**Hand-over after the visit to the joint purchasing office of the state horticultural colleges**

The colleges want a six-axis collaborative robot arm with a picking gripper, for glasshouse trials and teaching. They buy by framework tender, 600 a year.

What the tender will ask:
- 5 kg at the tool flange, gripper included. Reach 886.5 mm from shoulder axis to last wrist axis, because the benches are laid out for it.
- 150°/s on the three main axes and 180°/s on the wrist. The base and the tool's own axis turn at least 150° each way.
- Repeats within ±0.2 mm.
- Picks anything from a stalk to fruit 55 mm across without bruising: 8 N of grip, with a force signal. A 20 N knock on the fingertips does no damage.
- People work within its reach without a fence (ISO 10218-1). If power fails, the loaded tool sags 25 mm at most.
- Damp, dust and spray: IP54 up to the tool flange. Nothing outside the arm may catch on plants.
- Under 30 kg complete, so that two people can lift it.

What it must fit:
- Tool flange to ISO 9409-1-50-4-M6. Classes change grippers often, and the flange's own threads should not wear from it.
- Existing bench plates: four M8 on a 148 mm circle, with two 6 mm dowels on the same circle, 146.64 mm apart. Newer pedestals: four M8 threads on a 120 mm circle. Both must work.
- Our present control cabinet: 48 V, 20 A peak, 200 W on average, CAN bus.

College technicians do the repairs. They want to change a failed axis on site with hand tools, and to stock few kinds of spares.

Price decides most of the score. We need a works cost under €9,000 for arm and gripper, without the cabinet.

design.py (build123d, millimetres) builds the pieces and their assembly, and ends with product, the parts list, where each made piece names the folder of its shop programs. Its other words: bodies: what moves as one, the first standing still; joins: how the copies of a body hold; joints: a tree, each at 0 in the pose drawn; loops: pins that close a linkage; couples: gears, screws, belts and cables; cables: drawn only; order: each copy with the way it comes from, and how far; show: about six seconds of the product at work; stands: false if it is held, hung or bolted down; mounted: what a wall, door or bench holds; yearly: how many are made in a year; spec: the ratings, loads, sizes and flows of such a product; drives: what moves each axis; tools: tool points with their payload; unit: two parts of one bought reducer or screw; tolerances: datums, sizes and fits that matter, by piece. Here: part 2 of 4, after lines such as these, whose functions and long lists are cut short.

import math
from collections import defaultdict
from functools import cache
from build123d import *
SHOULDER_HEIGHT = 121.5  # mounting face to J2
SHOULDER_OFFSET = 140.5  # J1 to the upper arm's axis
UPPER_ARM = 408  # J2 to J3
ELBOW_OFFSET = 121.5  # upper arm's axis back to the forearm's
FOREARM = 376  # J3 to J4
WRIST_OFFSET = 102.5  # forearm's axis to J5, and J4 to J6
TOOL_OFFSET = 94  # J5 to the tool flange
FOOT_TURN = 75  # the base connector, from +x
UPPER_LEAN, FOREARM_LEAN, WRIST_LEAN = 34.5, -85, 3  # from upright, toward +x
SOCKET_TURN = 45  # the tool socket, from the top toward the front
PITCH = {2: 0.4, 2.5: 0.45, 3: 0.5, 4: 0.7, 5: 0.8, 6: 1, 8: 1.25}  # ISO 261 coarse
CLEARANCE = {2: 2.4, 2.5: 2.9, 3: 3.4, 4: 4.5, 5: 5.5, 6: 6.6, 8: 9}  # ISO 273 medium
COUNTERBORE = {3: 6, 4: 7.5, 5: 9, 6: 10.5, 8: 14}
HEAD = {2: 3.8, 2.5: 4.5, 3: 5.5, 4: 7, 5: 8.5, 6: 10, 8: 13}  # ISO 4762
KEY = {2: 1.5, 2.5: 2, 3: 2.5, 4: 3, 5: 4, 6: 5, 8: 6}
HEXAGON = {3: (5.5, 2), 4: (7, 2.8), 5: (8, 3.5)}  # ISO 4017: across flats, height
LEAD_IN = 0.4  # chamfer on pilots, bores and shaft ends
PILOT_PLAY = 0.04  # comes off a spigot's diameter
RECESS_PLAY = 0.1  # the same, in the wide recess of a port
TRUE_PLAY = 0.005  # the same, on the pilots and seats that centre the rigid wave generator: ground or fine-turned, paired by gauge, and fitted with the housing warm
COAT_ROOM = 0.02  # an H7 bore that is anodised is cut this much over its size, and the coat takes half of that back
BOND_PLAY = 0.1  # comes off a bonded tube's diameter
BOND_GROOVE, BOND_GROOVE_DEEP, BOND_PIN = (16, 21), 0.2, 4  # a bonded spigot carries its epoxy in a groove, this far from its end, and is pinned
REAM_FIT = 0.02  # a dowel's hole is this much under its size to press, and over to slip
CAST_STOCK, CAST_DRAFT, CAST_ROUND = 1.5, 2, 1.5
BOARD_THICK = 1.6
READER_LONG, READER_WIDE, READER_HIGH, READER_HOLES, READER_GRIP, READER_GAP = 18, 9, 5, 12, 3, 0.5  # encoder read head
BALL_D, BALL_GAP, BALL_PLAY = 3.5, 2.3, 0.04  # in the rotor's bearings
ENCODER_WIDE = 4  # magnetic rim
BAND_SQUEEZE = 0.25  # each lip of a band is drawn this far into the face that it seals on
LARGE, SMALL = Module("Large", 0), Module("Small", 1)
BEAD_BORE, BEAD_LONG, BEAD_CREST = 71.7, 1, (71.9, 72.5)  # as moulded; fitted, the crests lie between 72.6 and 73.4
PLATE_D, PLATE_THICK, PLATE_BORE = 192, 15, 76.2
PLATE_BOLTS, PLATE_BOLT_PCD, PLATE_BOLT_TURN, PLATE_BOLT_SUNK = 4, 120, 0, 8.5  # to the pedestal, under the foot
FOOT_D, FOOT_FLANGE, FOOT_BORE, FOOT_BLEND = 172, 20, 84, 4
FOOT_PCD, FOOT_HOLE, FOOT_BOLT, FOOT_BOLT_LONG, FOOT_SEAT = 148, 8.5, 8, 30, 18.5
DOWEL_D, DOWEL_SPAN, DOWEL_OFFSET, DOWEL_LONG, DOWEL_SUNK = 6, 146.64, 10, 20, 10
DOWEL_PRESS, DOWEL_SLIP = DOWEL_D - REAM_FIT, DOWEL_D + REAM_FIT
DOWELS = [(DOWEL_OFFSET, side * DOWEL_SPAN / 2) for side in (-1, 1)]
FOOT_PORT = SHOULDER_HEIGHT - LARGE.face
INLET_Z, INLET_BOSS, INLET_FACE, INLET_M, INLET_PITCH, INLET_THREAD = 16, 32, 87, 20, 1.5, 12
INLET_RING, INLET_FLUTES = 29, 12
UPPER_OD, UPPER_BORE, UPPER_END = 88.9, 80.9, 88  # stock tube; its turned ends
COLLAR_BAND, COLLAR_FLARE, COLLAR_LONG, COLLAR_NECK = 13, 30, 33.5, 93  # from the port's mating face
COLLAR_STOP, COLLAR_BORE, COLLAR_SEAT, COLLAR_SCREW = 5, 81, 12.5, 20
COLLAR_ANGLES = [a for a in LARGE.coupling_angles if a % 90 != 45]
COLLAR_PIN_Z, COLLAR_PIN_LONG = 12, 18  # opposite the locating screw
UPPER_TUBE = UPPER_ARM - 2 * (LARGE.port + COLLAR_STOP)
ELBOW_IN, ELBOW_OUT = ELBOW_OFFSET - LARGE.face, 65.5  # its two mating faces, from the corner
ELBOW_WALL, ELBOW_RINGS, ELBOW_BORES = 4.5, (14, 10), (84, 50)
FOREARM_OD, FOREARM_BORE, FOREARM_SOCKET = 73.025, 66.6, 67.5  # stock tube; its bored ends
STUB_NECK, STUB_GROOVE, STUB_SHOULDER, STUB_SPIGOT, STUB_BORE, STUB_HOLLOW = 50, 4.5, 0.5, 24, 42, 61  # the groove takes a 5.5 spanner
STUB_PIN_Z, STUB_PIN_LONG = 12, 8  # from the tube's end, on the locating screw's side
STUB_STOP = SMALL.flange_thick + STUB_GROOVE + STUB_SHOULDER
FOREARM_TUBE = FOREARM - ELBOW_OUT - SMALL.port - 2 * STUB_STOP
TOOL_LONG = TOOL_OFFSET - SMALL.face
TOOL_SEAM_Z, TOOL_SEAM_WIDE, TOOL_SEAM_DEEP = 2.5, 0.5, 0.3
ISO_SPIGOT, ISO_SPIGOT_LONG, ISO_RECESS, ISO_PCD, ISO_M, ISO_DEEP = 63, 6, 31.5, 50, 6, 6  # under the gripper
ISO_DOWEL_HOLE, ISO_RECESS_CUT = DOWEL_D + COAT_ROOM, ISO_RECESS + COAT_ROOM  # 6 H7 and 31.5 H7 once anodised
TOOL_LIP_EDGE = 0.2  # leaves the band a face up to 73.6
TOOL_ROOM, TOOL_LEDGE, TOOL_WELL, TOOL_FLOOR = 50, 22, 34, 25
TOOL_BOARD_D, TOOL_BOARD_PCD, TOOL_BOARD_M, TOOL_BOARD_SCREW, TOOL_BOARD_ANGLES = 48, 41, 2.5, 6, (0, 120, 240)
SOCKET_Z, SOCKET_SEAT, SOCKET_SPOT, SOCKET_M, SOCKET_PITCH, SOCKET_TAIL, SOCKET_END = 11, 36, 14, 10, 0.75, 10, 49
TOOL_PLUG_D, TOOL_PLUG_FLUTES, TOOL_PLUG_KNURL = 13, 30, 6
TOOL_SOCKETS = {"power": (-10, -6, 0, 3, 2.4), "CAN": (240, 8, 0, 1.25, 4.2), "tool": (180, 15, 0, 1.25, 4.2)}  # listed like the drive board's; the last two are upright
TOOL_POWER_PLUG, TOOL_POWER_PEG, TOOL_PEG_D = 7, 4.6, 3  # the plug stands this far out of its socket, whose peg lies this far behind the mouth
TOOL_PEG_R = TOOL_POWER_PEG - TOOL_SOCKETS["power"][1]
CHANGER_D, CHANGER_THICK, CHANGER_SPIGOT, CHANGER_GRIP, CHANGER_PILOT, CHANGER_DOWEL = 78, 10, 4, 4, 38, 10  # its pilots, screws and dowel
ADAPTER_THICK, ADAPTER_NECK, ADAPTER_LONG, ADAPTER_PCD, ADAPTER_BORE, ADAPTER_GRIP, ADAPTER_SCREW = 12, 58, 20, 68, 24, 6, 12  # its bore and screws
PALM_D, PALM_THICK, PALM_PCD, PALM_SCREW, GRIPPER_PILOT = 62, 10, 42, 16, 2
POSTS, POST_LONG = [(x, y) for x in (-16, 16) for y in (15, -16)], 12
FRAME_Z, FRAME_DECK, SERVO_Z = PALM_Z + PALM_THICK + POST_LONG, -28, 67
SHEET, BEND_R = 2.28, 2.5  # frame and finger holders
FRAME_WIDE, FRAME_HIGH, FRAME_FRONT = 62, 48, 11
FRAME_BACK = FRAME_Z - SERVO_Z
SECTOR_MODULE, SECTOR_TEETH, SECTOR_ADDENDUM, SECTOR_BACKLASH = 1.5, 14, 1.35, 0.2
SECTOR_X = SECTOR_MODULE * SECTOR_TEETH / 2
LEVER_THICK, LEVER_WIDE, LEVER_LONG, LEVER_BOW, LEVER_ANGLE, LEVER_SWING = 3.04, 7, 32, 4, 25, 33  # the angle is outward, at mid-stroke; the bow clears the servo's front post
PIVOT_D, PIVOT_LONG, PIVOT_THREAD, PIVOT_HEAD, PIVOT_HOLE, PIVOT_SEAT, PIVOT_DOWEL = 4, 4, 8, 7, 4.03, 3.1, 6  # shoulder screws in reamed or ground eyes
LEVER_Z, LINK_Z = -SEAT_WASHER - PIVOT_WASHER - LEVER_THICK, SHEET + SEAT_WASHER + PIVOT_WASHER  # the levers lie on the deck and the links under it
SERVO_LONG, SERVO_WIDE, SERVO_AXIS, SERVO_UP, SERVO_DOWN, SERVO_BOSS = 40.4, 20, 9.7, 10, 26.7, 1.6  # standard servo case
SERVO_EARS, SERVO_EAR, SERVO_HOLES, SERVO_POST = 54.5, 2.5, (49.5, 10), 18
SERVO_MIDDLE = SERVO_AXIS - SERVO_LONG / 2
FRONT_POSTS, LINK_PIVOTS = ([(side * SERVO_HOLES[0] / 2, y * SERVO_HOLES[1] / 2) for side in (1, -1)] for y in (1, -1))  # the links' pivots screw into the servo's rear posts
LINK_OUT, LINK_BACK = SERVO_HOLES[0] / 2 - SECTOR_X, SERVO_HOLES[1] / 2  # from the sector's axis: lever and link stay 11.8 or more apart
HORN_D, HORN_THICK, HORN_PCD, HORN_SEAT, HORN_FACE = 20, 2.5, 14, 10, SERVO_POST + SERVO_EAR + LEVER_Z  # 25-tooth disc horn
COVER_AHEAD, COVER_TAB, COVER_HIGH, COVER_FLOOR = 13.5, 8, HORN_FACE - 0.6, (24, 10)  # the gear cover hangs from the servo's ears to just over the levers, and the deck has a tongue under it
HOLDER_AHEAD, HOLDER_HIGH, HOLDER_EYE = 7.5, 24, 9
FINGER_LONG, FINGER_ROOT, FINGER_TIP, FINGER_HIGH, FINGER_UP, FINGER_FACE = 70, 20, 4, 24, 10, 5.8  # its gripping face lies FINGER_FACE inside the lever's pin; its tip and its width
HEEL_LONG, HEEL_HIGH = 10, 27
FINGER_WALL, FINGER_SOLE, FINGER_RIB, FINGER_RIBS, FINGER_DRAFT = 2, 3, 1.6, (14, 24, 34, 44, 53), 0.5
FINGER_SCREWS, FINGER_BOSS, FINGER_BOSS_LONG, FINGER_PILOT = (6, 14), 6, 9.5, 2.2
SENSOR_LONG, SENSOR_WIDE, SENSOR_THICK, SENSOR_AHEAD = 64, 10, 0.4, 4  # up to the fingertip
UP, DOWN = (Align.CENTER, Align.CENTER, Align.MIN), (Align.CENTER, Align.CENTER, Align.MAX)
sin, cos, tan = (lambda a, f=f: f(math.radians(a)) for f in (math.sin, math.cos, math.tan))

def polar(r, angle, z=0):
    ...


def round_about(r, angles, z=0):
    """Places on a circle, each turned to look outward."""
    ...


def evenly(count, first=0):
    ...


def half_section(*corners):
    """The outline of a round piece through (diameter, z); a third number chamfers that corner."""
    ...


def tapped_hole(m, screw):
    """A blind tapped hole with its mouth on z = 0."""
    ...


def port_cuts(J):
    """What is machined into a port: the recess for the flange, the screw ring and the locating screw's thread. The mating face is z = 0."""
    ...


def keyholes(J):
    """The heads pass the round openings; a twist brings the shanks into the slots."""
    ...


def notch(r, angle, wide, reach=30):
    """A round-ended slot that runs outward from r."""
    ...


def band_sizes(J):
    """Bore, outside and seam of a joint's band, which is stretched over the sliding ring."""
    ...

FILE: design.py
@cache
def make_band(bore, outside, seam, inset=0):
    """A lip on each edge presses on the seam's faces; the one that slides is greased."""
    low, high, lip = -BAND_SQUEEZE, seam + BAND_SQUEEZE, (bore + outside) / 2 - inset
    with BuildPart() as band:
        revolve(half_section((bore, 0.2), (lip - 0.7, low), (lip + 0.1, low), (outside, 0.3), (outside, seam - 0.3), (lip + 0.1, high), (lip - 0.7, high), (bore, seam - 0.2)), Axis.Z)
    return band.part


@cache
def make_wrist_band():
    """Drawn as moulded. The ring's shoulders back its two beads, which the seam's faces squeeze by a fifth; the one that slides is greased."""
    bore, outside, seam = band_sizes(SMALL)
    edge = [(bore, BEAD_LONG), (BEAD_BORE, BEAD_LONG), (BEAD_BORE, 0.1), *[(d, -BAND_SQUEEZE) for d in BEAD_CREST], (BEAD_CREST[1] + 0.6, 0.1), (outside, 0.3)]
    with BuildPart() as band:
        revolve(half_section(*edge, *[(d, seam - z) for d, z in reversed(edge)]), Axis.Z)
    return band.part


# ---------------------------------------------------------------- foot and links
@cache
def make_mounting_plate():
    """Its top is z = 0."""
    with BuildPart() as plate:
        revolve(half_section((PLATE_BORE, 0, 1), (PLATE_D, 0, 1), (PLATE_D, -PLATE_THICK, 1), (PLATE_BORE, -PLATE_THICK, 1)), Axis.Z)
        with PolarLocations(FOOT_PCD / 2, 4, 45):
            Hole(FOOT_BOLT / 2)
        with Locations(*DOWELS):
            Hole(DOWEL_PRESS / 2)
        with PolarLocations(PLATE_BOLT_PCD / 2, PLATE_BOLTS, PLATE_BOLT_TURN):
            CounterBoreHole(CLEARANCE[8] / 2, COUNTERBORE[8] / 2, PLATE_BOLT_SUNK)
    return plate.part


@cache
def foot_skin():
    """The outside as cast, with stock below, on the port and on the connector's boss."""
    top, slope = FOOT_PORT + LARGE.lip + CAST_STOCK, tan(CAST_DRAFT)
    with BuildPart() as foot:
        revolve(half_section((0, -CAST_STOCK), (FOOT_D + 2 * CAST_STOCK * slope, -CAST_STOCK), (FOOT_D - 2 * FOOT_FLANGE * slope, FOOT_FLANGE), (LARGE.nose + 2 * (top - FOOT_FLANGE) * slope, FOOT_FLANGE), (LARGE.nose, top), (0, top)), Axis.Z)
        inner, outer = foot.edges().filter_by(GeomType.CIRCLE).filter_by_position(Axis.Z, FOOT_FLANGE, FOOT_FLANGE).sort_by(SortBy.RADIUS)
        fillet(inner, FOOT_BLEND)
        fillet(foot.edges().filter_by(GeomType.CIRCLE).filter_by_position(Axis.Z, FOOT_FLANGE, FOOT_FLANGE).sort_by(SortBy.RADIUS)[-1], 1.5)
        with BuildSketch(Plane.YZ.offset(LARGE.nose / 2 - 8)):  # boss for the main connector
            with BuildLine():
                side = polar(INLET_BOSS / 2, CAST_DRAFT) + (0, INLET_Z)
                below = side.X + (side.Y + CAST_STOCK) * slope
                ThreePointArc(side, (0, INLET_Z + INLET_BOSS / 2), (-side.X, side.Y))
                Polyline((-side.X, side.Y), (-below, -CAST_STOCK), (below, -CAST_STOCK), side)
            make_face()
        extrude(amount=INLET_FACE + 11 - LARGE.nose / 2)
        split(bisect_by=Plane((INLET_FACE + 1.5, 0, INLET_Z), z_dir=(cos(CAST_DRAFT), 0, sin(CAST_DRAFT))), keep=Keep.BOTTOM)
    return foot.part


@cache
def foot_room():
    """The hollow and the rough recess, drawn out upward."""
    slope, recess, floor = tan(CAST_DRAFT), LARGE.flange_d - 2 * CAST_STOCK, FOOT_PORT + CAST_STOCK
    with BuildPart() as room:
        revolve(half_section((0, -CAST_STOCK), (FOOT_BORE - 2 * (floor + CAST_STOCK) * slope, -CAST_STOCK), (FOOT_BORE, floor), (recess, floor), (recess + 20 * slope, floor + 10), (0, floor + 10)), Axis.Z)
    return room.part


@cache
def make_foot():
    with BuildPart() as foot:
        add(foot_skin())
        add(foot_room(), mode=Mode.SUBTRACT)
        split(bisect_by=Plane.XY, keep=Keep.TOP)
        split(bisect_by=Plane.YZ.offset(INLET_FACE), keep=Keep.BOTTOM)
        with Locations((0, 0, FOOT_PORT)):
            add(port_cuts(LARGE), mode=Mode.SUBTRACT)
        with Locations(*round_about(FOOT_PCD / 2, evenly(4, 45), FOOT_FLANGE)):
            CounterBoreHole(FOOT_HOLE / 2, COUNTERBORE[FOOT_BOLT] / 2, FOOT_FLANGE - FOOT_SEAT)  # spot faces
        with Locations(*DOWELS):
            Hole(DOWEL_SLIP / 2)
        with Locations(Location((INLET_FACE, 0, INLET_Z), (0, 90, 0))):
            Cylinder(INLET_M / 2, INLET_THREAD + 3, align=DOWN, mode=Mode.SUBTRACT)
            Cylinder((INLET_M - INLET_PITCH) / 2, INLET_FACE, align=DOWN, mode=Mode.SUBTRACT)
    return foot.part


def cross_hole(d, z, side):
    """A hole for a bonded joint's pin, from the axis out through the wall on that side of X."""
    with BuildPart() as hole:
        with BuildSketch(Plane.YZ):
            with Locations((0, z)):
                Circle(d / 2)
        extrude(amount=side * LARGE.od)
    return hole.part


def glue_groove(d, end, way):
    """(diameter, z) along a spigot that starts at `end` and runs this way."""
    near, far = (end + way * along for along in BOND_GROOVE)
    return [(d, near), (d - 2 * BOND_GROOVE_DEEP, near), (d - 2 * BOND_GROOVE_DEEP, far), (d, far)]


@cache
def make_collar():
    """Its spigot's face is z = 0."""
    J = LARGE
    spigot, half = J.flange_d - RECESS_PLAY, COLLAR_NECK / 2
    with BuildPart() as collar:
        with BuildSketch(Plane.XZ) as section:
            add(Plane.XZ.to_local_coords(half_section((COLLAR_BORE, 0, LEAD_IN), (spigot, 0, LEAD_IN), (spigot, J.lip + 0.3), (J.nose, J.lip + 0.3, LEAD_IN), (J.nose, COLLAR_BAND + 4), (COLLAR_NECK, COLLAR_FLARE), (COLLAR_NECK, COLLAR_LONG, 0.8),
                                                      (UPPER_END, COLLAR_LONG, LEAD_IN), (UPPER_END, COLLAR_STOP), (COLLAR_BORE, COLLAR_STOP))))
            fillet(section.vertices().sort_by_distance((J.nose / 2, COLLAR_BAND + 4))[0], 14)
            fillet(section.vertices().sort_by_distance((half, COLLAR_FLARE))[0], 4)
        revolve(axis=Axis.Z)
        with Locations(*round_about(J.coupling_pcd / 2, COLLAR_ANGLES, COLLAR_LONG)):
            CounterBoreHole(CLEARANCE[J.coupling_m] / 2, COUNTERBORE[J.coupling_m] / 2, COLLAR_LONG - COLLAR_SEAT)
        extrude(notch(J.notch_r, 0, J.notch_wide), J.notch_deep, mode=Mode.SUBTRACT)
        add(cross_hole(BOND_PIN - REAM_FIT, COLLAR_PIN_Z, -1), mode=Mode.SUBTRACT)
    return collar.part


UPPER_PINS, FOREARM_PINS = (COLLAR_PIN_Z - COLLAR_STOP, UPPER_TUBE - COLLAR_PIN_Z + COLLAR_STOP), (STUB_PIN_Z, FOREARM_TUBE - STUB_PIN_Z)


@cache
def make_upper_tube():
    end, socket = UPPER_END - BOND_PLAY, COLLAR_LONG - COLLAR_STOP + 0.1
    with BuildPart() as tube:
        revolve(half_section((UPPER_BORE, 0, 0.3), (end, 0, 0.6), *glue_groove(end, 0, 1), (end, socket), (UPPER_OD, socket), (UPPER_OD, UPPER_TUBE - socket), (end, UPPER_TUBE - socket),
                             *glue_groove(end, UPPER_TUBE, -1)[::-1], (end, UPPER_TUBE, 0.6), (UPPER_BORE, UPPER_TUBE, 0.3)), Axis.Z)
        add([cross_hole(BOND_PIN + REAM_FIT, z, -1) for z in UPPER_PINS], mode=Mode.SUBTRACT)
    return tube.part


ELBOW_PORTS = (Plane(origin=(ELBOW_IN, 0, 0), x_dir=(0, 0, 1), z_dir=(1, 0, 0)), Plane(origin=(0, 0, ELBOW_OUT), x_dir=(-1, 0, 0), z_dir=(0, 0, 1)))


def elbow_sweep(wall):
    """Round sections that fan through a quarter turn, from the large port to the small one."""
    large, small = LARGE.nose / 2 - wall, SMALL.nose / 2 - wall
    with BuildPart() as sweep_:
        for turn in (0, 22.5, 45, 67.5, 90):
            inner, outer = (Vector(ELBOW_IN - (ELBOW_IN - side * small) * sin(turn), 0, ELBOW_OUT - (ELBOW_OUT - side * large) * cos(turn)) for side in (1, -1))
            across = inner - outer
            with BuildSketch(Plane(origin=(inner + outer) / 2, x_dir=across, z_dir=across.cross(Vector(0, 1, 0)))):
                Circle(across.length / 2)
        loft()
    return sweep_.part


@cache
def elbow_skin():
    with BuildPart() as skin:
        add(elbow_sweep(0))
        for J, plane in zip((LARGE, SMALL), ELBOW_PORTS):
            with Locations(plane):
                Cylinder(J.nose / 2 - 0.05, J.lip + CAST_STOCK, align=UP)
    return skin.part


@cache
def elbow_room(prints=10):
    """The hollow, with a thick ring left at each port for its screws."""
    with BuildPart() as room:
        add(elbow_sweep(ELBOW_WALL))
        for plane, ring in zip(ELBOW_PORTS, ELBOW_RINGS):
            split(bisect_by=plane.offset(-ring), keep=Keep.BOTTOM)
        for J, plane, ring, bore in zip((LARGE, SMALL), ELBOW_PORTS, ELBOW_RINGS, ELBOW_BORES):
            with Locations(plane.offset(-ring - 2)):
                Cylinder(bore / 2, ring + 2 + J.lip + CAST_STOCK + prints, align=UP)
    return room.part


@cache
def make_elbow():
    with BuildPart() as elbow:
        add(elbow_skin())
        add(elbow_room(), mode=Mode.SUBTRACT)
        for J, plane in zip((LARGE, SMALL), ELBOW_PORTS):
            with Locations(plane):
                add(port_cuts(J), mode=Mode.SUBTRACT)
    return elbow.part


@cache
def make_forearm_stub():
    """A small output flange's keyholes on a spigot that is bonded in the forearm tube; its face is z = 0."""
    J = SMALL
    rim, spigot, shoulder = J.flange_d - RECESS_PLAY, FOREARM_SOCKET - BOND_PLAY, STUB_SHOULDER - STUB_STOP
    end = -STUB_STOP - STUB_SPIGOT
    with BuildPart() as stub:
        revolve(half_section((STUB_BORE, 0, LEAD_IN), (rim, 0, LEAD_IN), (rim, -J.flange_thick), (STUB_NECK, -J.flange_thick), (STUB_NECK, shoulder), (rim, shoulder), (rim, -STUB_STOP), (spigot, -STUB_STOP),
                             *glue_groove(spigot, end, 1)[::-1], (spigot, end, 0.6), (STUB_HOLLOW, end, LEAD_IN), (STUB_HOLLOW, shoulder - 5), (STUB_BORE, shoulder - 5)), Axis.Z)
        extrude(keyholes(J), -J.flange_thick, mode=Mode.SUBTRACT)
        extrude(notch(J.notch_r, 0, J.notch_wide), -J.notch_deep, mode=Mode.SUBTRACT)
        add(cross_hole(BOND_PIN + REAM_FIT, -STUB_STOP - STUB_PIN_Z, 1), mode=Mode.SUBTRACT)
    return stub.part


@cache
def make_forearm_tube():
    socket = STUB_SPIGOT + 1
    with BuildPart() as tube:
        revolve(half_section((FOREARM_SOCKET, 0, LEAD_IN), (FOREARM_OD, 0, 0.3), (FOREARM_OD, FOREARM_TUBE, 0.3), (FOREARM_SOCKET, FOREARM_TUBE, LEAD_IN), (FOREARM_SOCKET, FOREARM_TUBE - socket),
                             (FOREARM_BORE, FOREARM_TUBE - socket), (FOREARM_BORE, socket), (FOREARM_SOCKET, socket)), Axis.Z)
        add([cross_hole(BOND_PIN - REAM_FIT, z, 1) for z in FOREARM_PINS], mode=Mode.SUBTRACT)
    return tube.part


SOCKET_PLANE = Plane(origin=(-SOCKET_SEAT, 0, -SOCKET_Z), x_dir=(0, 0, 1), z_dir=(-1, 0, 0))
ISO_DOWEL = (-ISO_PCD / 2, 0)  # on the socket's side


@cache
def make_tool_end():
    """Its port's mating face is z = 0, and the ISO 9409-1-50-4-M6 flange looks down."""
    J, shoulder = SMALL, ISO_SPIGOT_LONG - TOOL_LONG
    spigot = ISO_SPIGOT - 1.5 * COAT_ROOM  # the middle of h8 once anodised
    with BuildPart() as tool:
        revolve(half_section((TOOL_ROOM, 0, LEAD_IN), (J.flange_d, 0), (J.flange_d, J.lip, LEAD_IN), (J.nose, J.lip, TOOL_LIP_EDGE), (J.nose, shoulder, 1), (spigot, shoulder), (spigot, -TOOL_LONG, 0.5), (ISO_RECESS_CUT, -TOOL_LONG, 0.5),
                             (ISO_RECESS_CUT, ISO_DEEP - TOOL_LONG), (0, ISO_DEEP - TOOL_LONG), (0, -TOOL_FLOOR), (TOOL_WELL, -TOOL_FLOOR), (TOOL_WELL, -TOOL_LEDGE), (TOOL_ROOM, -TOOL_LEDGE)), Axis.Z)
        add(port_cuts(J), mode=Mode.SUBTRACT)
        floor, edge = J.nose - 2 * TOOL_SEAM_DEEP, -TOOL_SEAM_Z - TOOL_SEAM_WIDE
        revolve(half_section((floor, -TOOL_SEAM_Z), (J.od, -TOOL_SEAM_Z), (J.od, edge), (floor, edge)), Axis.Z, mode=Mode.SUBTRACT)  # the fine seam behind the socket
        with Locations(*round_about(TOOL_BOARD_PCD / 2, TOOL_BOARD_ANGLES, -TOOL_LEDGE)):
            add(tapped_hole(TOOL_BOARD_M, TOOL_BOARD_SCREW - BOARD_THICK), mode=Mode.SUBTRACT)
        with Locations(*[p * Rot(180, 0, 0) for p in round_about(ISO_PCD / 2, evenly(4, 45), -TOOL_LONG)]):
            add(tapped_hole(ISO_M, ISO_DEEP), mode=Mode.SUBTRACT)
        with Locations((*ISO_DOWEL, -TOOL_LONG)):
            Cylinder(ISO_DOWEL_HOLE / 2, ISO_DEEP, align=UP, mode=Mode.SUBTRACT)
            Cylinder(DOWEL_D / 2 - 0.1, ISO_DEEP + 0.8, align=UP, mode=Mode.SUBTRACT)
        with Locations(SOCKET_PLANE):
            Cylinder(SOCKET_SPOT / 2, 5, align=UP, mode=Mode.SUBTRACT)
            Cylinder(SOCKET_M / 2, SOCKET_SEAT - 15, align=DOWN, mode=Mode.SUBTRACT)
    return tool.part


@cache
def make_tool_board():
    with BuildPart() as board:
        Cylinder(TOOL_BOARD_D / 2, BOARD_THICK, align=UP)
        with Locations(*round_about(TOOL_BOARD_PCD / 2, TOOL_BOARD_ANGLES)):
            Hole(2.7 / 2)
        with Locations(polar(TOOL_PEG_R, TOOL_SOCKETS["power"][0])):
            Hole(TOOL_PEG_D / 2)
    return board.part


# ---------------------------------------------------------------- gripper
@cache
def make_changer_plate():
    """Bolts to the ISO 9409-1-50-4-M6 flange, which lies on z = 0."""
    spigot, recess = ISO_RECESS - PILOT_PLAY, CHANGER_THICK - GRIPPER_PILOT - 0.3
    with BuildPart() as plate:
        revolve(half_section((ADAPTER_BORE, -CHANGER_SPIGOT, LEAD_IN), (spigot, -CHANGER_SPIGOT, LEAD_IN), (spigot, 0), (CHANGER_D, 0, 0.8), (CHANGER_D, CHANGER_THICK, LEAD_IN), (CHANGER_PILOT, CHANGER_THICK, LEAD_IN),
                             (CHANGER_PILOT, recess), (ADAPTER_BORE, recess, LEAD_IN)), Axis.Z)
        with Locations(*round_about(ISO_PCD / 2, evenly(4), CHANGER_THICK)):
            CounterBoreHole(CLEARANCE[ISO_M] / 2, COUNTERBORE[ISO_M] / 2, CHANGER_THICK - CHANGER_GRIP)
        with Locations(polar(ISO_PCD / 2, SOCKET_TURN)):
            Hole(DOWEL_PRESS / 2)
        with PolarLocations(ADAPTER_PCD / 2, 4, 45):
            Hole(4 / 2)
    return plate.part


@cache
def make_adapter():
    spigot = CHANGER_PILOT - PILOT_PLAY
    with BuildPart() as adapter:
        revolve(half_section((ADAPTER_BORE, -GRIPPER_PILOT, LEAD_IN), (spigot, -GRIPPER_PILOT, LEAD_IN), (spigot, 0), (CHANGER_D, 0, LEAD_IN), (CHANGER_D, ADAPTER_THICK, 1), (ADAPTER_NECK, ADAPTER_THICK), (ADAPTER_NECK, ADAPTER_LONG, LEAD_IN),
                             (ADAPTER_BORE, ADAPTER_LONG, LEAD_IN)), Axis.Z)
        with Locations(*round_about(ADAPTER_PCD / 2, evenly(4, 45), ADAPTER_THICK)):
            CounterBoreHole(CLEARANCE[4] / 2, COUNTERBORE[4] / 2, ADAPTER_THICK - ADAPTER_GRIP)
        with Locations(*round_about(PALM_PCD / 2, evenly(4), ADAPTER_LONG)):
            add(tapped_hole(4, PALM_SCREW - PALM_THICK), mode=Mode.SUBTRACT)
    return adapter.part


@cache
def make_palm():
    spigot = ADAPTER_BORE - PILOT_PLAY
    with BuildPart() as palm:
        revolve(half_section((0, -GRIPPER_PILOT), (spigot, -GRIPPER_PILOT, LEAD_IN), (spigot, 0), (PALM_D, 0, LEAD_IN), (PALM_D, PALM_THICK, LEAD_IN), (0, PALM_THICK)), Axis.Z)
        with PolarLocations(PALM_PCD / 2, 4):
            Hole(CLEARANCE[4] / 2)
        with Locations(*POSTS):
            Hole(3 / 2)
    return palm.part


def bend_section(y, way):
    """A quarter turn of sheet from the deck's plane up to a wall whose inner face lies at y; way is the side of the wall."""
    with BuildSketch(Plane.YZ) as bend:
        with Locations((y - way * BEND_R, -BEND_R)):
            Circle(BEND_R + SHEET)
            Circle(BEND_R, mode=Mode.SUBTRACT)
            Rectangle(9, 9, align=(Align.MIN if way > 0 else Align.MAX, Align.MIN), mode=Mode.INTERSECT)
    return bend.sketch


def frame_deck():
    root = FRAME_BACK + SHEET + BEND_R
    with BuildSketch() as deck:
        with Locations((0, root)):
            Rectangle(FRAME_WIDE, FRAME_FRONT - root, align=(Align.CENTER, Align.MIN))
        fillet(deck.vertices().group_by(Axis.Y)[-1], 3)
        with Locations((0, FRAME_FRONT)):
            RectangleRounded(*COVER_FLOOR, 3)  # the tongue keeps fingertips off the gears from below
        with Locations((-SECTOR_X, 0), *LINK_PIVOTS):
            Circle(PIVOT_SEAT / 2, mode=Mode.SUBTRACT)
        with Locations((SECTOR_X, 0)):
            Circle((PIVOT_D - REAM_FIT) / 2, mode=Mode.SUBTRACT)
        with Locations(*FRONT_POSTS):
            Circle(CLEARANCE[3] / 2, mode=Mode.SUBTRACT)
    return deck.sketch


def wall_sketch(left, right, high, holes, hole):
    """A bent-up wall, with Y up from the deck's top."""
    with BuildSketch() as wall:
        with Locations((left, BEND_R)):
            Rectangle(right - left, high - BEND_R, align=(Align.MIN, Align.MIN))
        fillet(wall.vertices().group_by(Axis.Y)[-1], 3)
        with Locations(*holes):
            Circle(hole / 2, mode=Mode.SUBTRACT)
    return wall.sketch


def wall_plane(y):
    return Plane(origin=(0, y, 0), x_dir=(1, 0, 0), z_dir=(0, 1, 0))


def frame_wall():
    return wall_sketch(-FRAME_WIDE / 2, FRAME_WIDE / 2, FRAME_HIGH, [(x, y - FRAME_DECK) for x, y in POSTS], CLEARANCE[3])


@cache
def make_frame():
    with BuildPart() as frame:
        extrude(frame_deck(), SHEET)
        extrude(bend_section(FRAME_BACK + SHEET, -1), FRAME_WIDE / 2, both=True)
        extrude(wall_plane(FRAME_BACK) * frame_wall(), SHEET)
        with Locations(*[(x, y, SHEET) for x, y in FRONT_POSTS]):  # the links swing past these heads
            CounterSinkHole(CLEARANCE[3] / 2, 1.12 * 3, SHEET, counter_sink_angle=90)
    return frame.part


@cache
def make_gear_cover():
    """Keeps fingertips off the lever gears. Its tabs lie on the servo's front ears, at z = 0, and its wall hangs ahead of them, toward -Y."""
    x, y = FRONT_POSTS[0]
    with BuildPart() as cover:
        with BuildSketch():
            with Locations((-x, 0), (x, 0)):
                Rectangle(COVER_TAB, COVER_AHEAD - BEND_R, align=(Align.CENTER, Align.MAX))
            with Locations((-x, -y), (x, -y)):
                Circle(CLEARANCE[3] / 2, mode=Mode.SUBTRACT)
        extrude(amount=SHEET)
        for middle in (-x, x):
            extrude(Pos(middle - COVER_TAB / 2, 0, 0) * bend_section(-COVER_AHEAD, -1), COVER_TAB, dir=(1, 0, 0))
        with BuildSketch(wall_plane(-COVER_AHEAD - SHEET)) as wall:
            with Locations((0, COVER_HIGH)):
                Rectangle(2 * x + COVER_TAB, COVER_HIGH - BEND_R, align=(Align.CENTER, Align.MAX))
            fillet(wall.vertices().group_by(Axis.Y)[-1], 3)
            with Locations((0, BEND_R)):
                Rectangle(2 * x - COVER_TAB, 2 * SHEET, mode=Mode.SUBTRACT)  # sets the free edge back from the bends
        extrude(amount=SHEET)
    return cover.part


def holder_span(side):
    return sorted((-side * FINGER_FACE, side * (FINGER_ROOT - FINGER_FACE)))


def holder_foot(side):
    """The lever's pin is the origin."""
    root, half, outer = HOLDER_AHEAD - BEND_R, HOLDER_EYE / 2, FINGER_ROOT - FINGER_FACE
    corners = [(-FINGER_FACE, root), (-FINGER_FACE, -half), (0, -half), (LINK_OUT - half, -LINK_BACK - half), (LINK_OUT + half, -LINK_BACK - half), (LINK_OUT + half, -half / 2), (outer, root - 2), (outer, root)]
    with BuildSketch() as foot:
        with BuildLine():
            Polyline(*[(side * x, y) for x, y in corners], close=True)
        make_face()
        fillet([v for v in foot.vertices() if v.Y < root], 3)
        with Locations((0, 0), (side * LINK_OUT, -LINK_BACK)):
            Circle(PIVOT_SEAT / 2, mode=Mode.SUBTRACT)
    return foot.sketch


def holder_wall(side):
    return wall_sketch(*holder_span(side), HOLDER_HIGH, [(side * (x - FINGER_FACE), FINGER_UP) for x in FINGER_SCREWS], 3.2)


@cache
def make_holder(side):
    left, right = holder_span(side)
    with BuildPart() as holder:
        extrude(holder_foot(side), SHEET, dir=(0, 0, 1))
        extrude(Pos(left, 0, 0) * bend_section(HOLDER_AHEAD, 1), right - left, dir=(1, 0, 0))
        extrude(wall_plane(HOLDER_AHEAD) * holder_wall(side), SHEET)
    return holder.part


def sector_teeth(middles):
    """Stub involute teeth, 20 degrees, that stand at these angles."""
    pitch = SECTOR_X
    root, base, tip = pitch - 1.25 * SECTOR_MODULE, pitch * cos(20), pitch + SECTOR_ADDENDUM
    involute = lambda r: math.sqrt(max((r / base) ** 2 - 1, 0)) - math.acos(min(base / r, 1))
    half = lambda r: math.degrees((math.pi * SECTOR_MODULE - SECTOR_BACKLASH) / (4 * pitch) + involute(pitch) - involute(r))
    with BuildSketch() as teeth:
        for middle in middles:
            at = lambda r, side: polar(r, middle + side * half(max(r, base)))
            with BuildLine():
                Polyline(at(base, -1), at(root - 1, -1), at(root - 1, 1), at(base, 1))
                ThreePointArc(at(base, 1), at((pitch + tip) / 2 - 0.4, 1), at(tip, 1))
                ThreePointArc(at(tip, 1), polar(tip, middle), at(tip, -1))
                ThreePointArc(at(tip, -1), at((pitch + tip) / 2 - 0.4, -1), at(base, -1))
            make_face()
    return teeth.sketch


def lever_tip(side, opened=0):
    return polar(LEVER_LONG, 90 - side * (LEVER_ANGLE + opened))


HORN_SCREWS = [(0, side * HORN_PCD / 2) for side in (-1, 1)]


def lever_outline(side):
    """The driving lever (side 1) has five teeth and a seat for the servo's horn; the idler has four."""
    step, root, tip = 360 / SECTOR_TEETH, SECTOR_X - 1.25 * SECTOR_MODULE, lever_tip(side)
    with BuildSketch() as lever:
        Circle(root)
        if side > 0:
            add(sector_teeth([180 + k * step for k in range(-2, 3)]))
            SlotCenterToCenter(HORN_PCD, HORN_SEAT, rotation=90)
        else:
            add(sector_teeth([(k + 0.5) * step for k in range(-2, 2)]))
        with BuildLine(mode=Mode.PRIVATE) as arm:
            SagittaArc((0, 0), tip, side * LEVER_BOW)
        SlotArc(arm.edge(), LEVER_WIDE)
    return lever.sketch


@cache
def make_lever(side):
    with BuildPart() as lever:
        extrude(lever_outline(side), LEVER_THICK, dir=(0, 0, 1))
        with Locations((0, 0), lever_tip(side)):
            Hole(PIVOT_HOLE / 2)
        if side > 0:
            with Locations(*[(x, y, LEVER_THICK) for x, y in HORN_SCREWS]):
                CounterSinkHole(CLEARANCE[3] / 2, 1.12 * 3, counter_sink_angle=90)
    return lever.part


@cache
def make_link():
    with BuildPart() as link:
        with BuildSketch():
            SlotCenterPoint((LEVER_LONG / 2, 0), (0, 0), LEVER_WIDE)
            with Locations((0, 0), (LEVER_LONG, 0)):
                Circle(PIVOT_HOLE / 2, mode=Mode.SUBTRACT)
        extrude(amount=LEVER_THICK)
    return link.part


def finger_back(y):
    return FINGER_ROOT - (FINGER_ROOT - FINGER_TIP) * y / FINGER_LONG

@cache
def finger_outside():
    with BuildPart() as finger:
        with BuildSketch() as outline:
            Polygon((0, -1), (finger_back(-1), -1), (FINGER_TIP, FINGER_LONG), (0, FINGER_LONG), align=None)
            fillet(outline.vertices().group_by(Axis.Y)[-1], 1.5)
        extrude(amount=HEEL_HIGH / 2, both=True, taper=FINGER_DRAFT)
        split(bisect_by=wall_plane(0), keep=Keep.TOP)
        with BuildSketch(Plane.YZ):  # the heel stands proud of the blade
            Polygon((HEEL_LONG, HEEL_HIGH / 2), (HEEL_LONG + 1, FINGER_HIGH / 2), (FINGER_LONG, FINGER_HIGH / 2), (FINGER_LONG, HEEL_HIGH / 2), align=None)
            mirror(about=Plane.XZ)
        extrude(amount=FINGER_ROOT, mode=Mode.SUBTRACT)
    return finger.part


@cache
def finger_cells():
    """The windows between the ribs, less the two screw bosses."""
    starts, ends = (FINGER_SOLE, *(y + FINGER_RIB / 2 for y in FINGER_RIBS)), (*(y - FINGER_RIB / 2 for y in FINGER_RIBS), FINGER_LONG - 9)
    with BuildPart() as cells:
        with BuildSketch() as flat:
            for low, high in zip(starts, ends):
                Polygon((FINGER_WALL, low), (finger_back(low) - FINGER_WALL, low), (finger_back(high) - FINGER_WALL, high), (FINGER_WALL, high), align=None)
            fillet(flat.vertices(), 0.6)
        extrude(amount=HEEL_HIGH / 2, both=True, taper=-FINGER_DRAFT)
        with BuildSketch(wall_plane(0)):
            with Locations(*[(x, 0) for x in FINGER_SCREWS]):
                Circle(FINGER_BOSS / 2)
        extrude(amount=FINGER_BOSS_LONG, mode=Mode.SUBTRACT)
    return cells.part


@cache
def finger_pilots():
    with BuildPart() as pilots:
        with BuildSketch(wall_plane(0)):
            with Locations(*[(x, 0) for x in FINGER_SCREWS]):
                Circle(FINGER_PILOT / 2)
        extrude(amount=FINGER_BOSS_LONG - 1.5)
    return pilots.part


@cache
def make_finger():
    """A fin-ray finger: the face on x = 0 wraps round the fruit as it is pressed."""
    with BuildPart() as finger:
        add(finger_outside())
        add([finger_cells(), finger_pilots()], mode=Mode.SUBTRACT)
    return finger.part


# ---------------------------------------------------------------- bought: fasteners
def hexagon(across, turn=0):
    with BuildSketch() as six:
        RegularPolygon(across / 2, 6, major_radius=False, rotation=turn)
    return six.sketch


def shank(m, long):
    return [(m, -long, 0.6 * PITCH[m]), (0, -long)]


@cache
def make_socket_screw(m, long):  # ISO 4762
    with BuildPart() as screw:
        revolve(half_section((0, m), (HEAD[m], m, m / 10), (HEAD[m], 0), (m, 0), *shank(m, long)), Axis.Z)
        extrude(Pos(0, 0, m) * hexagon(KEY[m]), -0.55 * m, mode=Mode.SUBTRACT)
    return screw.part


@cache
def make_button_screw(m, long):  # ISO 7380
    high = 0.55 * m
    with BuildPart() as screw:
        with BuildSketch(Plane.XZ):
            with BuildLine():
                Polyline((0.4 * m, high), (0, high), (0, -long), (m / 2, -long), (m / 2, 0), (0.95 * m, 0), (0.95 * m, 0.15 * high))
                RadiusArc((0.95 * m, 0.15 * high), (0.4 * m, high), -m)
            make_face()
        revolve(axis=Axis.Z)
        extrude(Pos(0, 0, high) * hexagon(KEY[m] - 0.5), -0.6 * high, mode=Mode.SUBTRACT)
    return screw.part


@cache
def make_countersunk_screw(m, long):  # ISO 10642
    with BuildPart() as screw:
        revolve(half_section((0, 0), (2.24 * m, 0), (m, -0.62 * m), *shank(m, long)), Axis.Z)
        extrude(hexagon(KEY[m] - 0.5), -0.44 * m, mode=Mode.SUBTRACT)
    return screw.part


@cache
def make_coupling_screw(J):  # ISO 10644; the captive washer's underside is z = 0
    m, (across, high) = J.coupling_m, HEXAGON[J.coupling_m]
    with BuildPart() as screw:
        extrude(Pos(0, 0, J.captive_thick) * hexagon(across), high)
        revolve(half_section((0, J.captive_thick), (J.captive_d, J.captive_thick), (J.captive_d, 0), (m, 0), *shank(m, J.coupling_long - J.captive_thick)), Axis.Z)
    return screw.part


@cache
def make_cap_screw(J):  # ISO 7380-2; the sealing ring in its flange is left out
    with BuildPart() as screw:
        add(make_button_screw(J.pillar_m, J.cap_screw))
        Cylinder(J.cap_screw_flange / 2, 0.2 * J.pillar_m, align=UP)
    return screw.part


@cache
def make_set_screw(m, long):  # ISO 4026
    with BuildPart() as screw:
        revolve(half_section((0, 0), (m, 0), *shank(m, long)), Axis.Z)
        extrude(hexagon(m / 2), -0.39 * long, mode=Mode.SUBTRACT)
    return screw.part


@cache
def make_tapping_screw():  # 2.9 x 9.5
    with BuildPart() as screw:
        revolve(half_section((0, 2.4), (5.5, 2.4, 1), (5.5, 0), (2.9, 0), (2.9, -7.2), (0.6, -9.5), (0, -9.5)), Axis.Z)
    return screw.part


@cache
def make_shoulder_screw():
    with BuildPart() as screw:
        revolve(half_section((0, PIVOT_LONG + 3), (PIVOT_HEAD, PIVOT_LONG + 3, 0.3), (PIVOT_HEAD, PIVOT_LONG), (PIVOT_D, PIVOT_LONG), (PIVOT_D, 0), (3, 0), *shank(3, PIVOT_THREAD)), Axis.Z)
        extrude(Pos(0, 0, PIVOT_LONG + 3) * hexagon(2), -1.5, mode=Mode.SUBTRACT)
    return screw.part


@cache
def make_lock_nut():  # ISO 10511 M3
    with BuildPart() as nut:
        extrude(hexagon(5.5), 2.4)
        Cylinder(2.6, 4, align=UP)
        Hole(3 / 2)
    return nut.part


@cache
def make_ring(bore, outside, high, edge=0.1):
    with BuildPart() as ring:
        revolve(half_section((bore, 0, edge), (outside, 0, edge), (outside, high, edge), (bore, high, edge)), Axis.Z)
    return ring.part


@cache
def make_dowel(d, long):  # ISO 2338
    with BuildPart() as dowel:
        Cylinder(d / 2, long, align=UP)
        chamfer(dowel.edges().filter_by(GeomType.CIRCLE), d / 10)
    return dowel.part


def pillar_depth(m, long):
    return min(2 * m, long - 1.5)


@cache
def make_pillar(m, long, stud):
    """Without a stud it is tapped at both ends."""
    with BuildPart() as pillar:
        extrude(hexagon(HEXAGON[m][0], 30), long)
        if stud:
            revolve(half_section((0, 0), (m, 0), *shank(m, stud)), Axis.Z)
        with Locations((0, 0, long)):
            Hole(m / 2, pillar_depth(m, long) if stud else long)
    return pillar.part


@cache
def make_key(J):  # DIN 6885 A
    with BuildPart() as key:
        with BuildSketch():
            SlotOverall(J.key_long, J.key)
        extrude(amount=J.key)
    return key.part


@cache
def make_circlip(J):  # DIN 471, as fitted
    inner, lug = J.clip_groove / 2, 2 * J.clip_hole
    across = J.clip_gap / 2 + lug / 2
    with BuildPart() as clip:
        with BuildSketch():
            with Locations((0, 0.2 * J.clip_back)):
                Circle(inner + 0.8 * J.clip_back)
            with Locations((-across, -0.6 * inner), (across, -0.6 * inner)):
                Rectangle(lug, inner + J.clip_lug, align=(Align.CENTER, Align.MAX))
            Circle(inner + J.clip_lug, mode=Mode.INTERSECT)
            Circle(inner, mode=Mode.SUBTRACT)
            Rectangle(J.clip_gap, inner + 2 * J.clip_lug, align=(Align.CENTER, Align.MAX), mode=Mode.SUBTRACT)
            down = math.sqrt((inner + J.clip_lug - J.clip_hole) ** 2 - across**2)
            with Locations((-across, -down), (across, -down)):
                Circle(J.clip_hole / 2, mode=Mode.SUBTRACT)
        extrude(amount=J.clip_thick)
    return clip.part


# ---------------------------------------------------------------- bought: what a joint hides
@cache
def make_wave_washer(J):
    wave = (J.washer_high - J.washer_thick) / 2
    rim = lambda d: Edge.make_spline([polar(d / 2, a, wave + wave * cos(3 * a)) for a in evenly(36)], periodic=True)
    with BuildPart() as washer:
        extrude(Face.make_surface_from_curves(rim(J.washer_id), rim(J.washer_od)), J.washer_thick, dir=(0, 0, 1))
    return washer.part


@cache
def make_disc_spring(J):
    """Its inner edge lies on z = 0. It is drawn part way between its free and its fitted height, and so into the thrust washer."""
    bore, high = J.spring_bore, J.spring_fitted + J.spring_thick / 2
    cone = high - J.spring_thick
    with BuildPart() as spring:
        revolve(half_section((bore, 0), (bore + 2, 0), (J.spring_od - 2, cone), (J.spring_od, cone), (J.spring_od, high), (J.spring_od - 2, high), (bore + 2, J.spring_thick), (bore, J.spring_thick)), Axis.Z)
    return spring.part


@cache
def make_bearing_ring(J, outer):
    """The balls are one hoop on the inner ring, which runs in the outer ring's track, and the seals are left out."""
    pitch = (J.bearing_bore + J.bearing_od) / 2
    bore, outside = (pitch + BALL_GAP, J.bearing_od) if outer else (J.bearing_bore, pitch - BALL_GAP)
    with BuildPart() as ring:
        add(make_ring(bore, outside, J.bearing_wide, 0.3))
        with Locations((0, 0, J.bearing_wide / 2)):
            Torus(pitch / 2, BALL_D / 2 + BALL_PLAY * outer, mode=Mode.SUBTRACT if outer else Mode.ADD)
    return ring.part


@cache
def make_lip_seal(shaft, bore, wide):
    """Its open side looks down, at the grease. Its rubber skin is 0.2 over the bore."""
    room = bore + 0.2 - shaft
    section = [(1, 1), (1, 0), (0.72, 0), (0.72, 0.7), (0.4, 0.7), (0.45, 0.1), (0.25, 0.05), (-0.03, 0.25), (-0.03, 0.32), (0.2, 0.7), (0.2, 1)]
    with BuildPart() as seal:
        revolve(half_section(*[(shaft + a * room, b * wide) for a, b in section]), Axis.Z)
    return seal.part


def make_liner(J):
    """Keeps the twisting wires off the cable tube's metal."""
    return make_ring(J.tube_bore - 2 * J.liner_wall, J.tube_bore - 0.06, J.liner_long)


@cache
def make_oring(bore, cord):
    with BuildPart() as ring:
        Torus((bore + cord) / 2, cord / 2)
    return ring.part


def oring_groove(oring, z, way):
    """(diameter, z), outward, of a groove that is cut this way into a face. The ring clings to its inner wall."""
    bore, cord = oring
    inner, outer, floor = bore + 0.1, bore + 2.9 * cord, z + way * 0.78 * cord
    return [(inner, z), (inner, floor), (outer, floor), (outer, z)]


@cache
def make_flexspline(J):
    """Hat type: the brim is clamped to the housing."""
    outside, top = J.spline_bore - 0.4, J.seat + J.brim
    bore = outside - 2 * J.flex_wall
    with BuildPart() as hat:
        revolve(half_section((bore, J.cam_front), (bore, top - 1.5, 1), (J.brim_bore, top - 1.5), (J.brim_bore, J.seat), *oring_groove(J.brim_oring, J.seat, 1),
                             (J.gear_d - TRUE_PLAY, J.seat, LEAD_IN), (J.gear_d - TRUE_PLAY, top), (J.race_d, top), (J.race_d, top - 1.5 + J.flex_wall), (outside, top - 1.5 + J.flex_wall, 0.8), (outside, J.cam_front)), Axis.Z)
        with PolarLocations(J.gear_pcd / 2, J.gear_n):
            Hole(CLEARANCE[J.gear_m] / 2)
    return hat.part


def race_groove(J, bore, way):
    """Half of the square track of the crossed rollers, which are left out."""
    middle, half = (J.seat + J.brim + J.outer_top) / 2, J.gear_size / 12
    return [(bore, middle - half), (bore + 2 * way * half, middle), (bore, middle + half)]


@cache
def make_outer_race(J):
    with BuildPart() as race:
        revolve(half_section((J.race_d, J.outer_top), (J.gear_d - TRUE_PLAY, J.outer_top, LEAD_IN), (J.gear_d - TRUE_PLAY, J.seat + J.brim), (J.race_d, J.seat + J.brim), *race_groove(J, J.race_d, 1)), Axis.Z)
        with PolarLocations(J.gear_pcd / 2, J.gear_n):
            Hole(CLEARANCE[J.gear_m] / 2)
    return race.part


def race_thread(J):
    return J.spline_back, J.out_seat - J.out_long - 1.5


@cache
def make_inner_race(J):
    rear, outside = J.seat + J.brim + 0.5, J.race_d - 0.2
    with BuildPart() as race:
        revolve(half_section((outside, J.spline_back, LEAD_IN), (J.spline_bore + 2, J.spline_back), (J.spline_bore + 2, rear, 0.5), (outside, rear), *race_groove(J, outside, -1)), Axis.Z)
        mouth, end = race_thread(J)
        with Locations(*round_about(J.out_pcd / 2, evenly(J.gear_n), mouth)):
            Hole(J.gear_m / 2, mouth - end)
    return race.part


@cache
def make_circular_spline(J):
    with BuildPart() as spline:
        revolve(half_section((J.spline_bore, J.spline_back), (J.spline_d, J.spline_back), (J.spline_d, J.spline_face, LEAD_IN), *oring_groove(J.spline_oring, J.spline_face, -1)[::-1], (J.spline_bore, J.spline_face)), Axis.Z)
        with PolarLocations(J.out_pcd / 2, J.gear_n):
            Hole(CLEARANCE[J.gear_m] / 2)
    return spline.part


@cache
def make_wave_generator(J):
    """A rigid hollow cam, keyed on the rotor shaft, which alone centres it; it is drawn as one with its flexible bearing."""
    major = (J.spline_bore - 0.6) / 2 - J.flex_wall
    with BuildPart() as cam:
        with BuildSketch(Plane.XY.offset(J.cam_front)):
            Ellipse(major, major - J.gear_size / 40)
        extrude(amount=-J.cam_wide)
        Hole(J.shaft_end / 2 + 1)
        with Locations((0, 0, J.cam_front - J.cam_long)):
            add(make_ring(J.shaft_end, J.shaft_end + 2 * J.key + 2, J.cam_long, 0.2))
            with Locations((J.shaft_end / 2, 0)):
                Box(2 * (J.key - J.key_sunk + 0.25), J.key + 0.02, J.cam_long, align=UP, mode=Mode.SUBTRACT)
    return cam.part


@cache
def make_stator_stack(J):
    with BuildPart() as stack:
        add(make_ring(J.stator_bore, J.stator_od, J.stack, 0.3))
        with PolarLocations(J.stator_bore / 2, J.slots):
            Box(2.4, 1.2, J.stack, align=UP, mode=Mode.SUBTRACT)
    return stack.part


@cache
def make_windings(J):
    """The two crowns of coils, with the copper that runs through the slots left out."""
    outer, inner, high = J.stator_od - 2 * J.stator_rim, J.stator_bore + 2.6, J.coil_high
    with BuildPart() as coils:
        for foot, way in ((0, -1), (J.stack, 1)):
            revolve(half_section((inner, foot), (outer, foot), (outer, foot + way * high, 0.3 * high), (inner, foot + way * high, 0.3 * high)), Axis.Z)
            with Locations(*round_about(J.coil_r, evenly(J.slots, 5), foot + way * high)):
                Box(outer - inner, 0.9, 1.5 * high, mode=Mode.SUBTRACT)
    return coils.part


@cache
def make_magnet_rotor(J):
    outer, long = J.stator_bore / 2 - J.air_gap, J.stack + 2 * J.magnet_over
    with BuildPart() as rotor:
        with Locations((0, 0, -J.magnet_over)):
            add(make_ring(J.magnet_bore, 2 * outer, long, 0.3))
            with PolarLocations(outer, J.poles):
                Box(1.1 * (outer - J.magnet_bore / 2), 0.5, long, align=UP, mode=Mode.SUBTRACT)
    return rotor.part


@cache
def make_solenoid(J):
    """Its shoulder is z = 0. Current draws the pin back; a spring inside pushes its collar between the star's points."""
    with BuildPart() as case:
        revolve(half_section((J.pin_d + 0.1, J.sheet), (J.solenoid_m, J.sheet, 0.3), (J.solenoid_m, 0), (J.solenoid_d, 0, 0.3), (J.solenoid_d, -J.solenoid_long, 0.5), (0, -J.solenoid_long), (0, 2 - J.solenoid_long),
                             (J.pin_d + 0.1, 2 - J.solenoid_long)), Axis.Z)
    return case.part


@cache
def make_brake_pin(J):
    """Guided on both sides of the star: in the solenoid, and by its stem in the bearing plate."""
    collar, tip = J.sheet + J.pin_collar_long, J.plate_back - J.brake_plate + J.stem_guided
    with BuildPart() as pin:
        revolve(half_section((0, tip), (J.stem_d, tip, 0.3), (J.stem_d, collar), (J.pin_collar, collar, 0.2), (J.pin_collar, J.sheet), (J.pin_d, J.sheet), (J.pin_d, 2 - J.solenoid_long), (0, 2 - J.solenoid_long)), Axis.Z)
    return pin.part


def puller_holes(J, bore):
    return [(side * ((bore + J.encoder_d) / 4 - 0.5), 0) for side in (-1, 1)]


@cache
def make_encoder_ring(J, bore):
    """Pressed on against a shoulder, and drawn off again by its two threads."""
    with BuildPart() as ring:
        add(make_ring(bore, J.encoder_d, ENCODER_WIDE, 0.2))
        with Locations(*puller_holes(J, bore)):
            Hole(J.puller_m / 2)
    return ring.part


@cache
def make_reader():
    with BuildPart() as reader:
        with BuildSketch():
            RectangleRounded(READER_WIDE, READER_LONG, 1.5)
            with GridLocations(0, READER_HOLES, 1, 2):
                Circle(2.2 / 2, mode=Mode.SUBTRACT)
        extrude(amount=READER_GRIP)
        Box(READER_WIDE, READER_HOLES - 4.6, READER_HIGH, align=UP)
    return reader.part


# ---------------------------------------------------------------- bought: connectors, servo and sensor
@cache
def make_base_connector():
    with BuildPart() as socket:
        revolve(half_section((0, -INLET_THREAD), (INLET_M, -INLET_THREAD, 0.8), (INLET_M, 0), (23, 0), (23, 8), (INLET_RING, 8, 0.8), (INLET_RING, 18, 0.8), (19, 18), (19, 7), (0, 7)), Axis.Z)
        with Locations(*round_about(INLET_RING / 2 + 0.8, evenly(INLET_FLUTES), 8)):
            Cylinder(1.8, 10, align=UP, mode=Mode.SUBTRACT)  # the coupling ring's grip
        extrude(hexagon(25), 5)
        with Locations(*round_about(5, evenly(4, 45), 7)):
            Cylinder(1, 8, align=UP)
        with Locations((9.5, 0, 7)):
            Box(2, 2, 10, align=UP)  # key
    return socket.part


@cache
def make_tool_socket():
    with BuildPart() as socket:
        revolve(half_section((0, -SOCKET_TAIL), (SOCKET_M, -SOCKET_TAIL, 0.5), (SOCKET_M, 0), (8, 0), (8, 7, 0.4), (0, 7)), Axis.Z)
        extrude(hexagon(11), 2)
    return socket.part


@cache
def make_tool_plug():
    end = SOCKET_END - SOCKET_SEAT
    with BuildPart() as plug:
        revolve(half_section((0, end), (TOOL_PLUG_D, end, 1), (TOOL_PLUG_D, 2.2, 0.4), (8, 2.2), (8, 7), (0, 7)), Axis.Z)
        with Locations(*round_about(TOOL_PLUG_D / 2, evenly(TOOL_PLUG_FLUTES), 2.2)):
            Box(0.6, 0.6, TOOL_PLUG_KNURL, rotation=(0, 0, 45), align=UP, mode=Mode.SUBTRACT)  # straight knurl
    return plug.part


@cache
def make_servo_case():
    """The ears stand on z = 0 and the output looks up."""
    with BuildPart() as case:
        with BuildSketch(Plane.XY.offset(-SERVO_DOWN)):
            with Locations((SERVO_MIDDLE, 0)):
                RectangleRounded(SERVO_LONG, SERVO_WIDE, 1)
        extrude(amount=SERVO_DOWN + SERVO_UP)
        with BuildSketch():
            with Locations((SERVO_MIDDLE, 0)):
                RectangleRounded(SERVO_EARS, SERVO_WIDE, 1.6)
                with GridLocations(*SERVO_HOLES, 2, 2):
                    Circle(CLEARANCE[3] / 2, mode=Mode.SUBTRACT)
        extrude(amount=SERVO_EAR)
        with Locations((0, 0, SERVO_UP)):
            Cylinder(6.5, SERVO_BOSS, align=UP)
        with Locations((0, 0, SERVO_UP + SERVO_BOSS)):
            Hole(3.05, 4)
    return case.part


@cache
def make_servo_output():
    back = HORN_FACE - HORN_THICK
    with BuildPart() as output:
        revolve(half_section((0, SERVO_UP + SERVO_BOSS - 4), (5.9, SERVO_UP + SERVO_BOSS - 4), (5.9, back - 1.5), (9, back - 1.5), (9, back), (HORN_D, back), (HORN_D, HORN_FACE), (0, HORN_FACE)), Axis.Z)
        with Locations(*HORN_SCREWS):
            Hole(3 / 2)
    return output.part


@cache
def make_force_sensor():
    with BuildPart() as sensor:
        Box(SENSOR_THICK, SENSOR_LONG, SENSOR_WIDE, align=(Align.MAX, Align.MIN, Align.CENTER))
    return sensor.part


# ---------------------------------------------------------------- where everything stands
X, Y, Z = Vector(1, 0, 0), Vector(0, 1, 0), Vector(0, 0, 1)
TURNED = Rot(180, 0, 0)


def stand(origin, z, x):
    return Plane(origin=origin, x_dir=x, z_dir=z).location


def spot(place, *point):
    return (place * Pos(*point)).position


def heading(place, way=Z):
    return spot(place, *way) - place.position


def xyz(vector):
    return [round(v, 4) for v in vector]


UPPER_WAY, FOREARM_WAY, WRIST_WAY = (X * sin(lean) + Z * cos(lean) for lean in (UPPER_LEAN, FOREARM_LEAN, WRIST_LEAN))
TOOL_WAY = WRIST_WAY.cross(Y)
P1 = Z * (PLATE_THICK + SHOULDER_HEIGHT)
P2 = P1 - Y * SHOULDER_OFFSET
P3 = P2 + UPPER_WAY * UPPER_ARM
P4 = P3 + Y * ELBOW_OFFSET + FOREARM_WAY * FOREARM
P5 = P4 - Y * WRIST_OFFSET
P6 = P5 + WRIST_WAY * WRIST_OFFSET
FLANGE = P6 + TOOL_WAY * TOOL_OFFSET
FOOT = Pos(0, 0, PLATE_THICK) * Rot(0, 0, FOOT_TURN)
INLET = FOOT * Location((INLET_FACE, 0, INLET_Z), (0, 90, 0))
ELBOW = stand(P3 + Y * ELBOW_OFFSET, FOREARM_WAY, -Y)
TOOL = stand(FLANGE - TOOL_WAY * TOOL_LONG, -TOOL_WAY, Y * sin(SOCKET_TURN) - WRIST_WAY * cos(SOCKET_TURN))
GRIPPER = stand(FLANGE, TOOL_WAY, -Y)
HAND = GRIPPER * stand((0, FRAME_DECK, SERVO_Z), -Y, X)
SERVO = HAND * Pos(SECTOR_X, 0, LEVER_Z - HORN_FACE)

PLACES, BODIES, JOINS = defaultdict(list), defaultdict(list), []


def put(piece, body, *places):
    """Notes where copies of a piece stand and which body carries them, and gives their names."""
    names = [f"{piece}-{len(PLACES[piece]) + k + 1}" for k in range(len(places))]
    PLACES[piece] += places
    BODIES[body] += names
    return names


def step(copies, way=None, travel=30, **more):
    return {"put": copies, **({"from": xyz(way), "travel": travel} if way else {}), **more}


def group(name, steps, way, travel, **more):
    return [{"group": name, "steps": steps}, step([f"@{name}"], way, travel, **more)]


def join(how, first, *others):
    JOINS.extend([first[0], other, how] for copies in others for other in copies)


def port_screws(J, port, body):
    """They stay in the port, backed off, until the flange has been twisted under their heads; a spanner then reaches them through the open seam."""
    return step(put(f"{J.name} coupling screw", body, *[port * p for p in round_about(J.coupling_pcd / 2, J.coupling_angles, J.flange_thick)]), heading(port), 20)


def locating_screw(J, port, body):
    return step(put(f"{J.name} locating screw", body, port * Location((J.nose / 2, 0, J.locator_z), (0, 90, 0))), heading(port, X), 10)


def twist_on(J, port, moves_flange):
    """The way off a twist-lock coupling: turn until the heads stand in the openings, then lift."""
    return {"way": heading(port) * (1 if moves_flange else -1), "travel": 40, "turn": {"at": xyz(port.position), "axis": xyz(heading(port)), "angle": J.twist if moves_flange else -J.twist}}
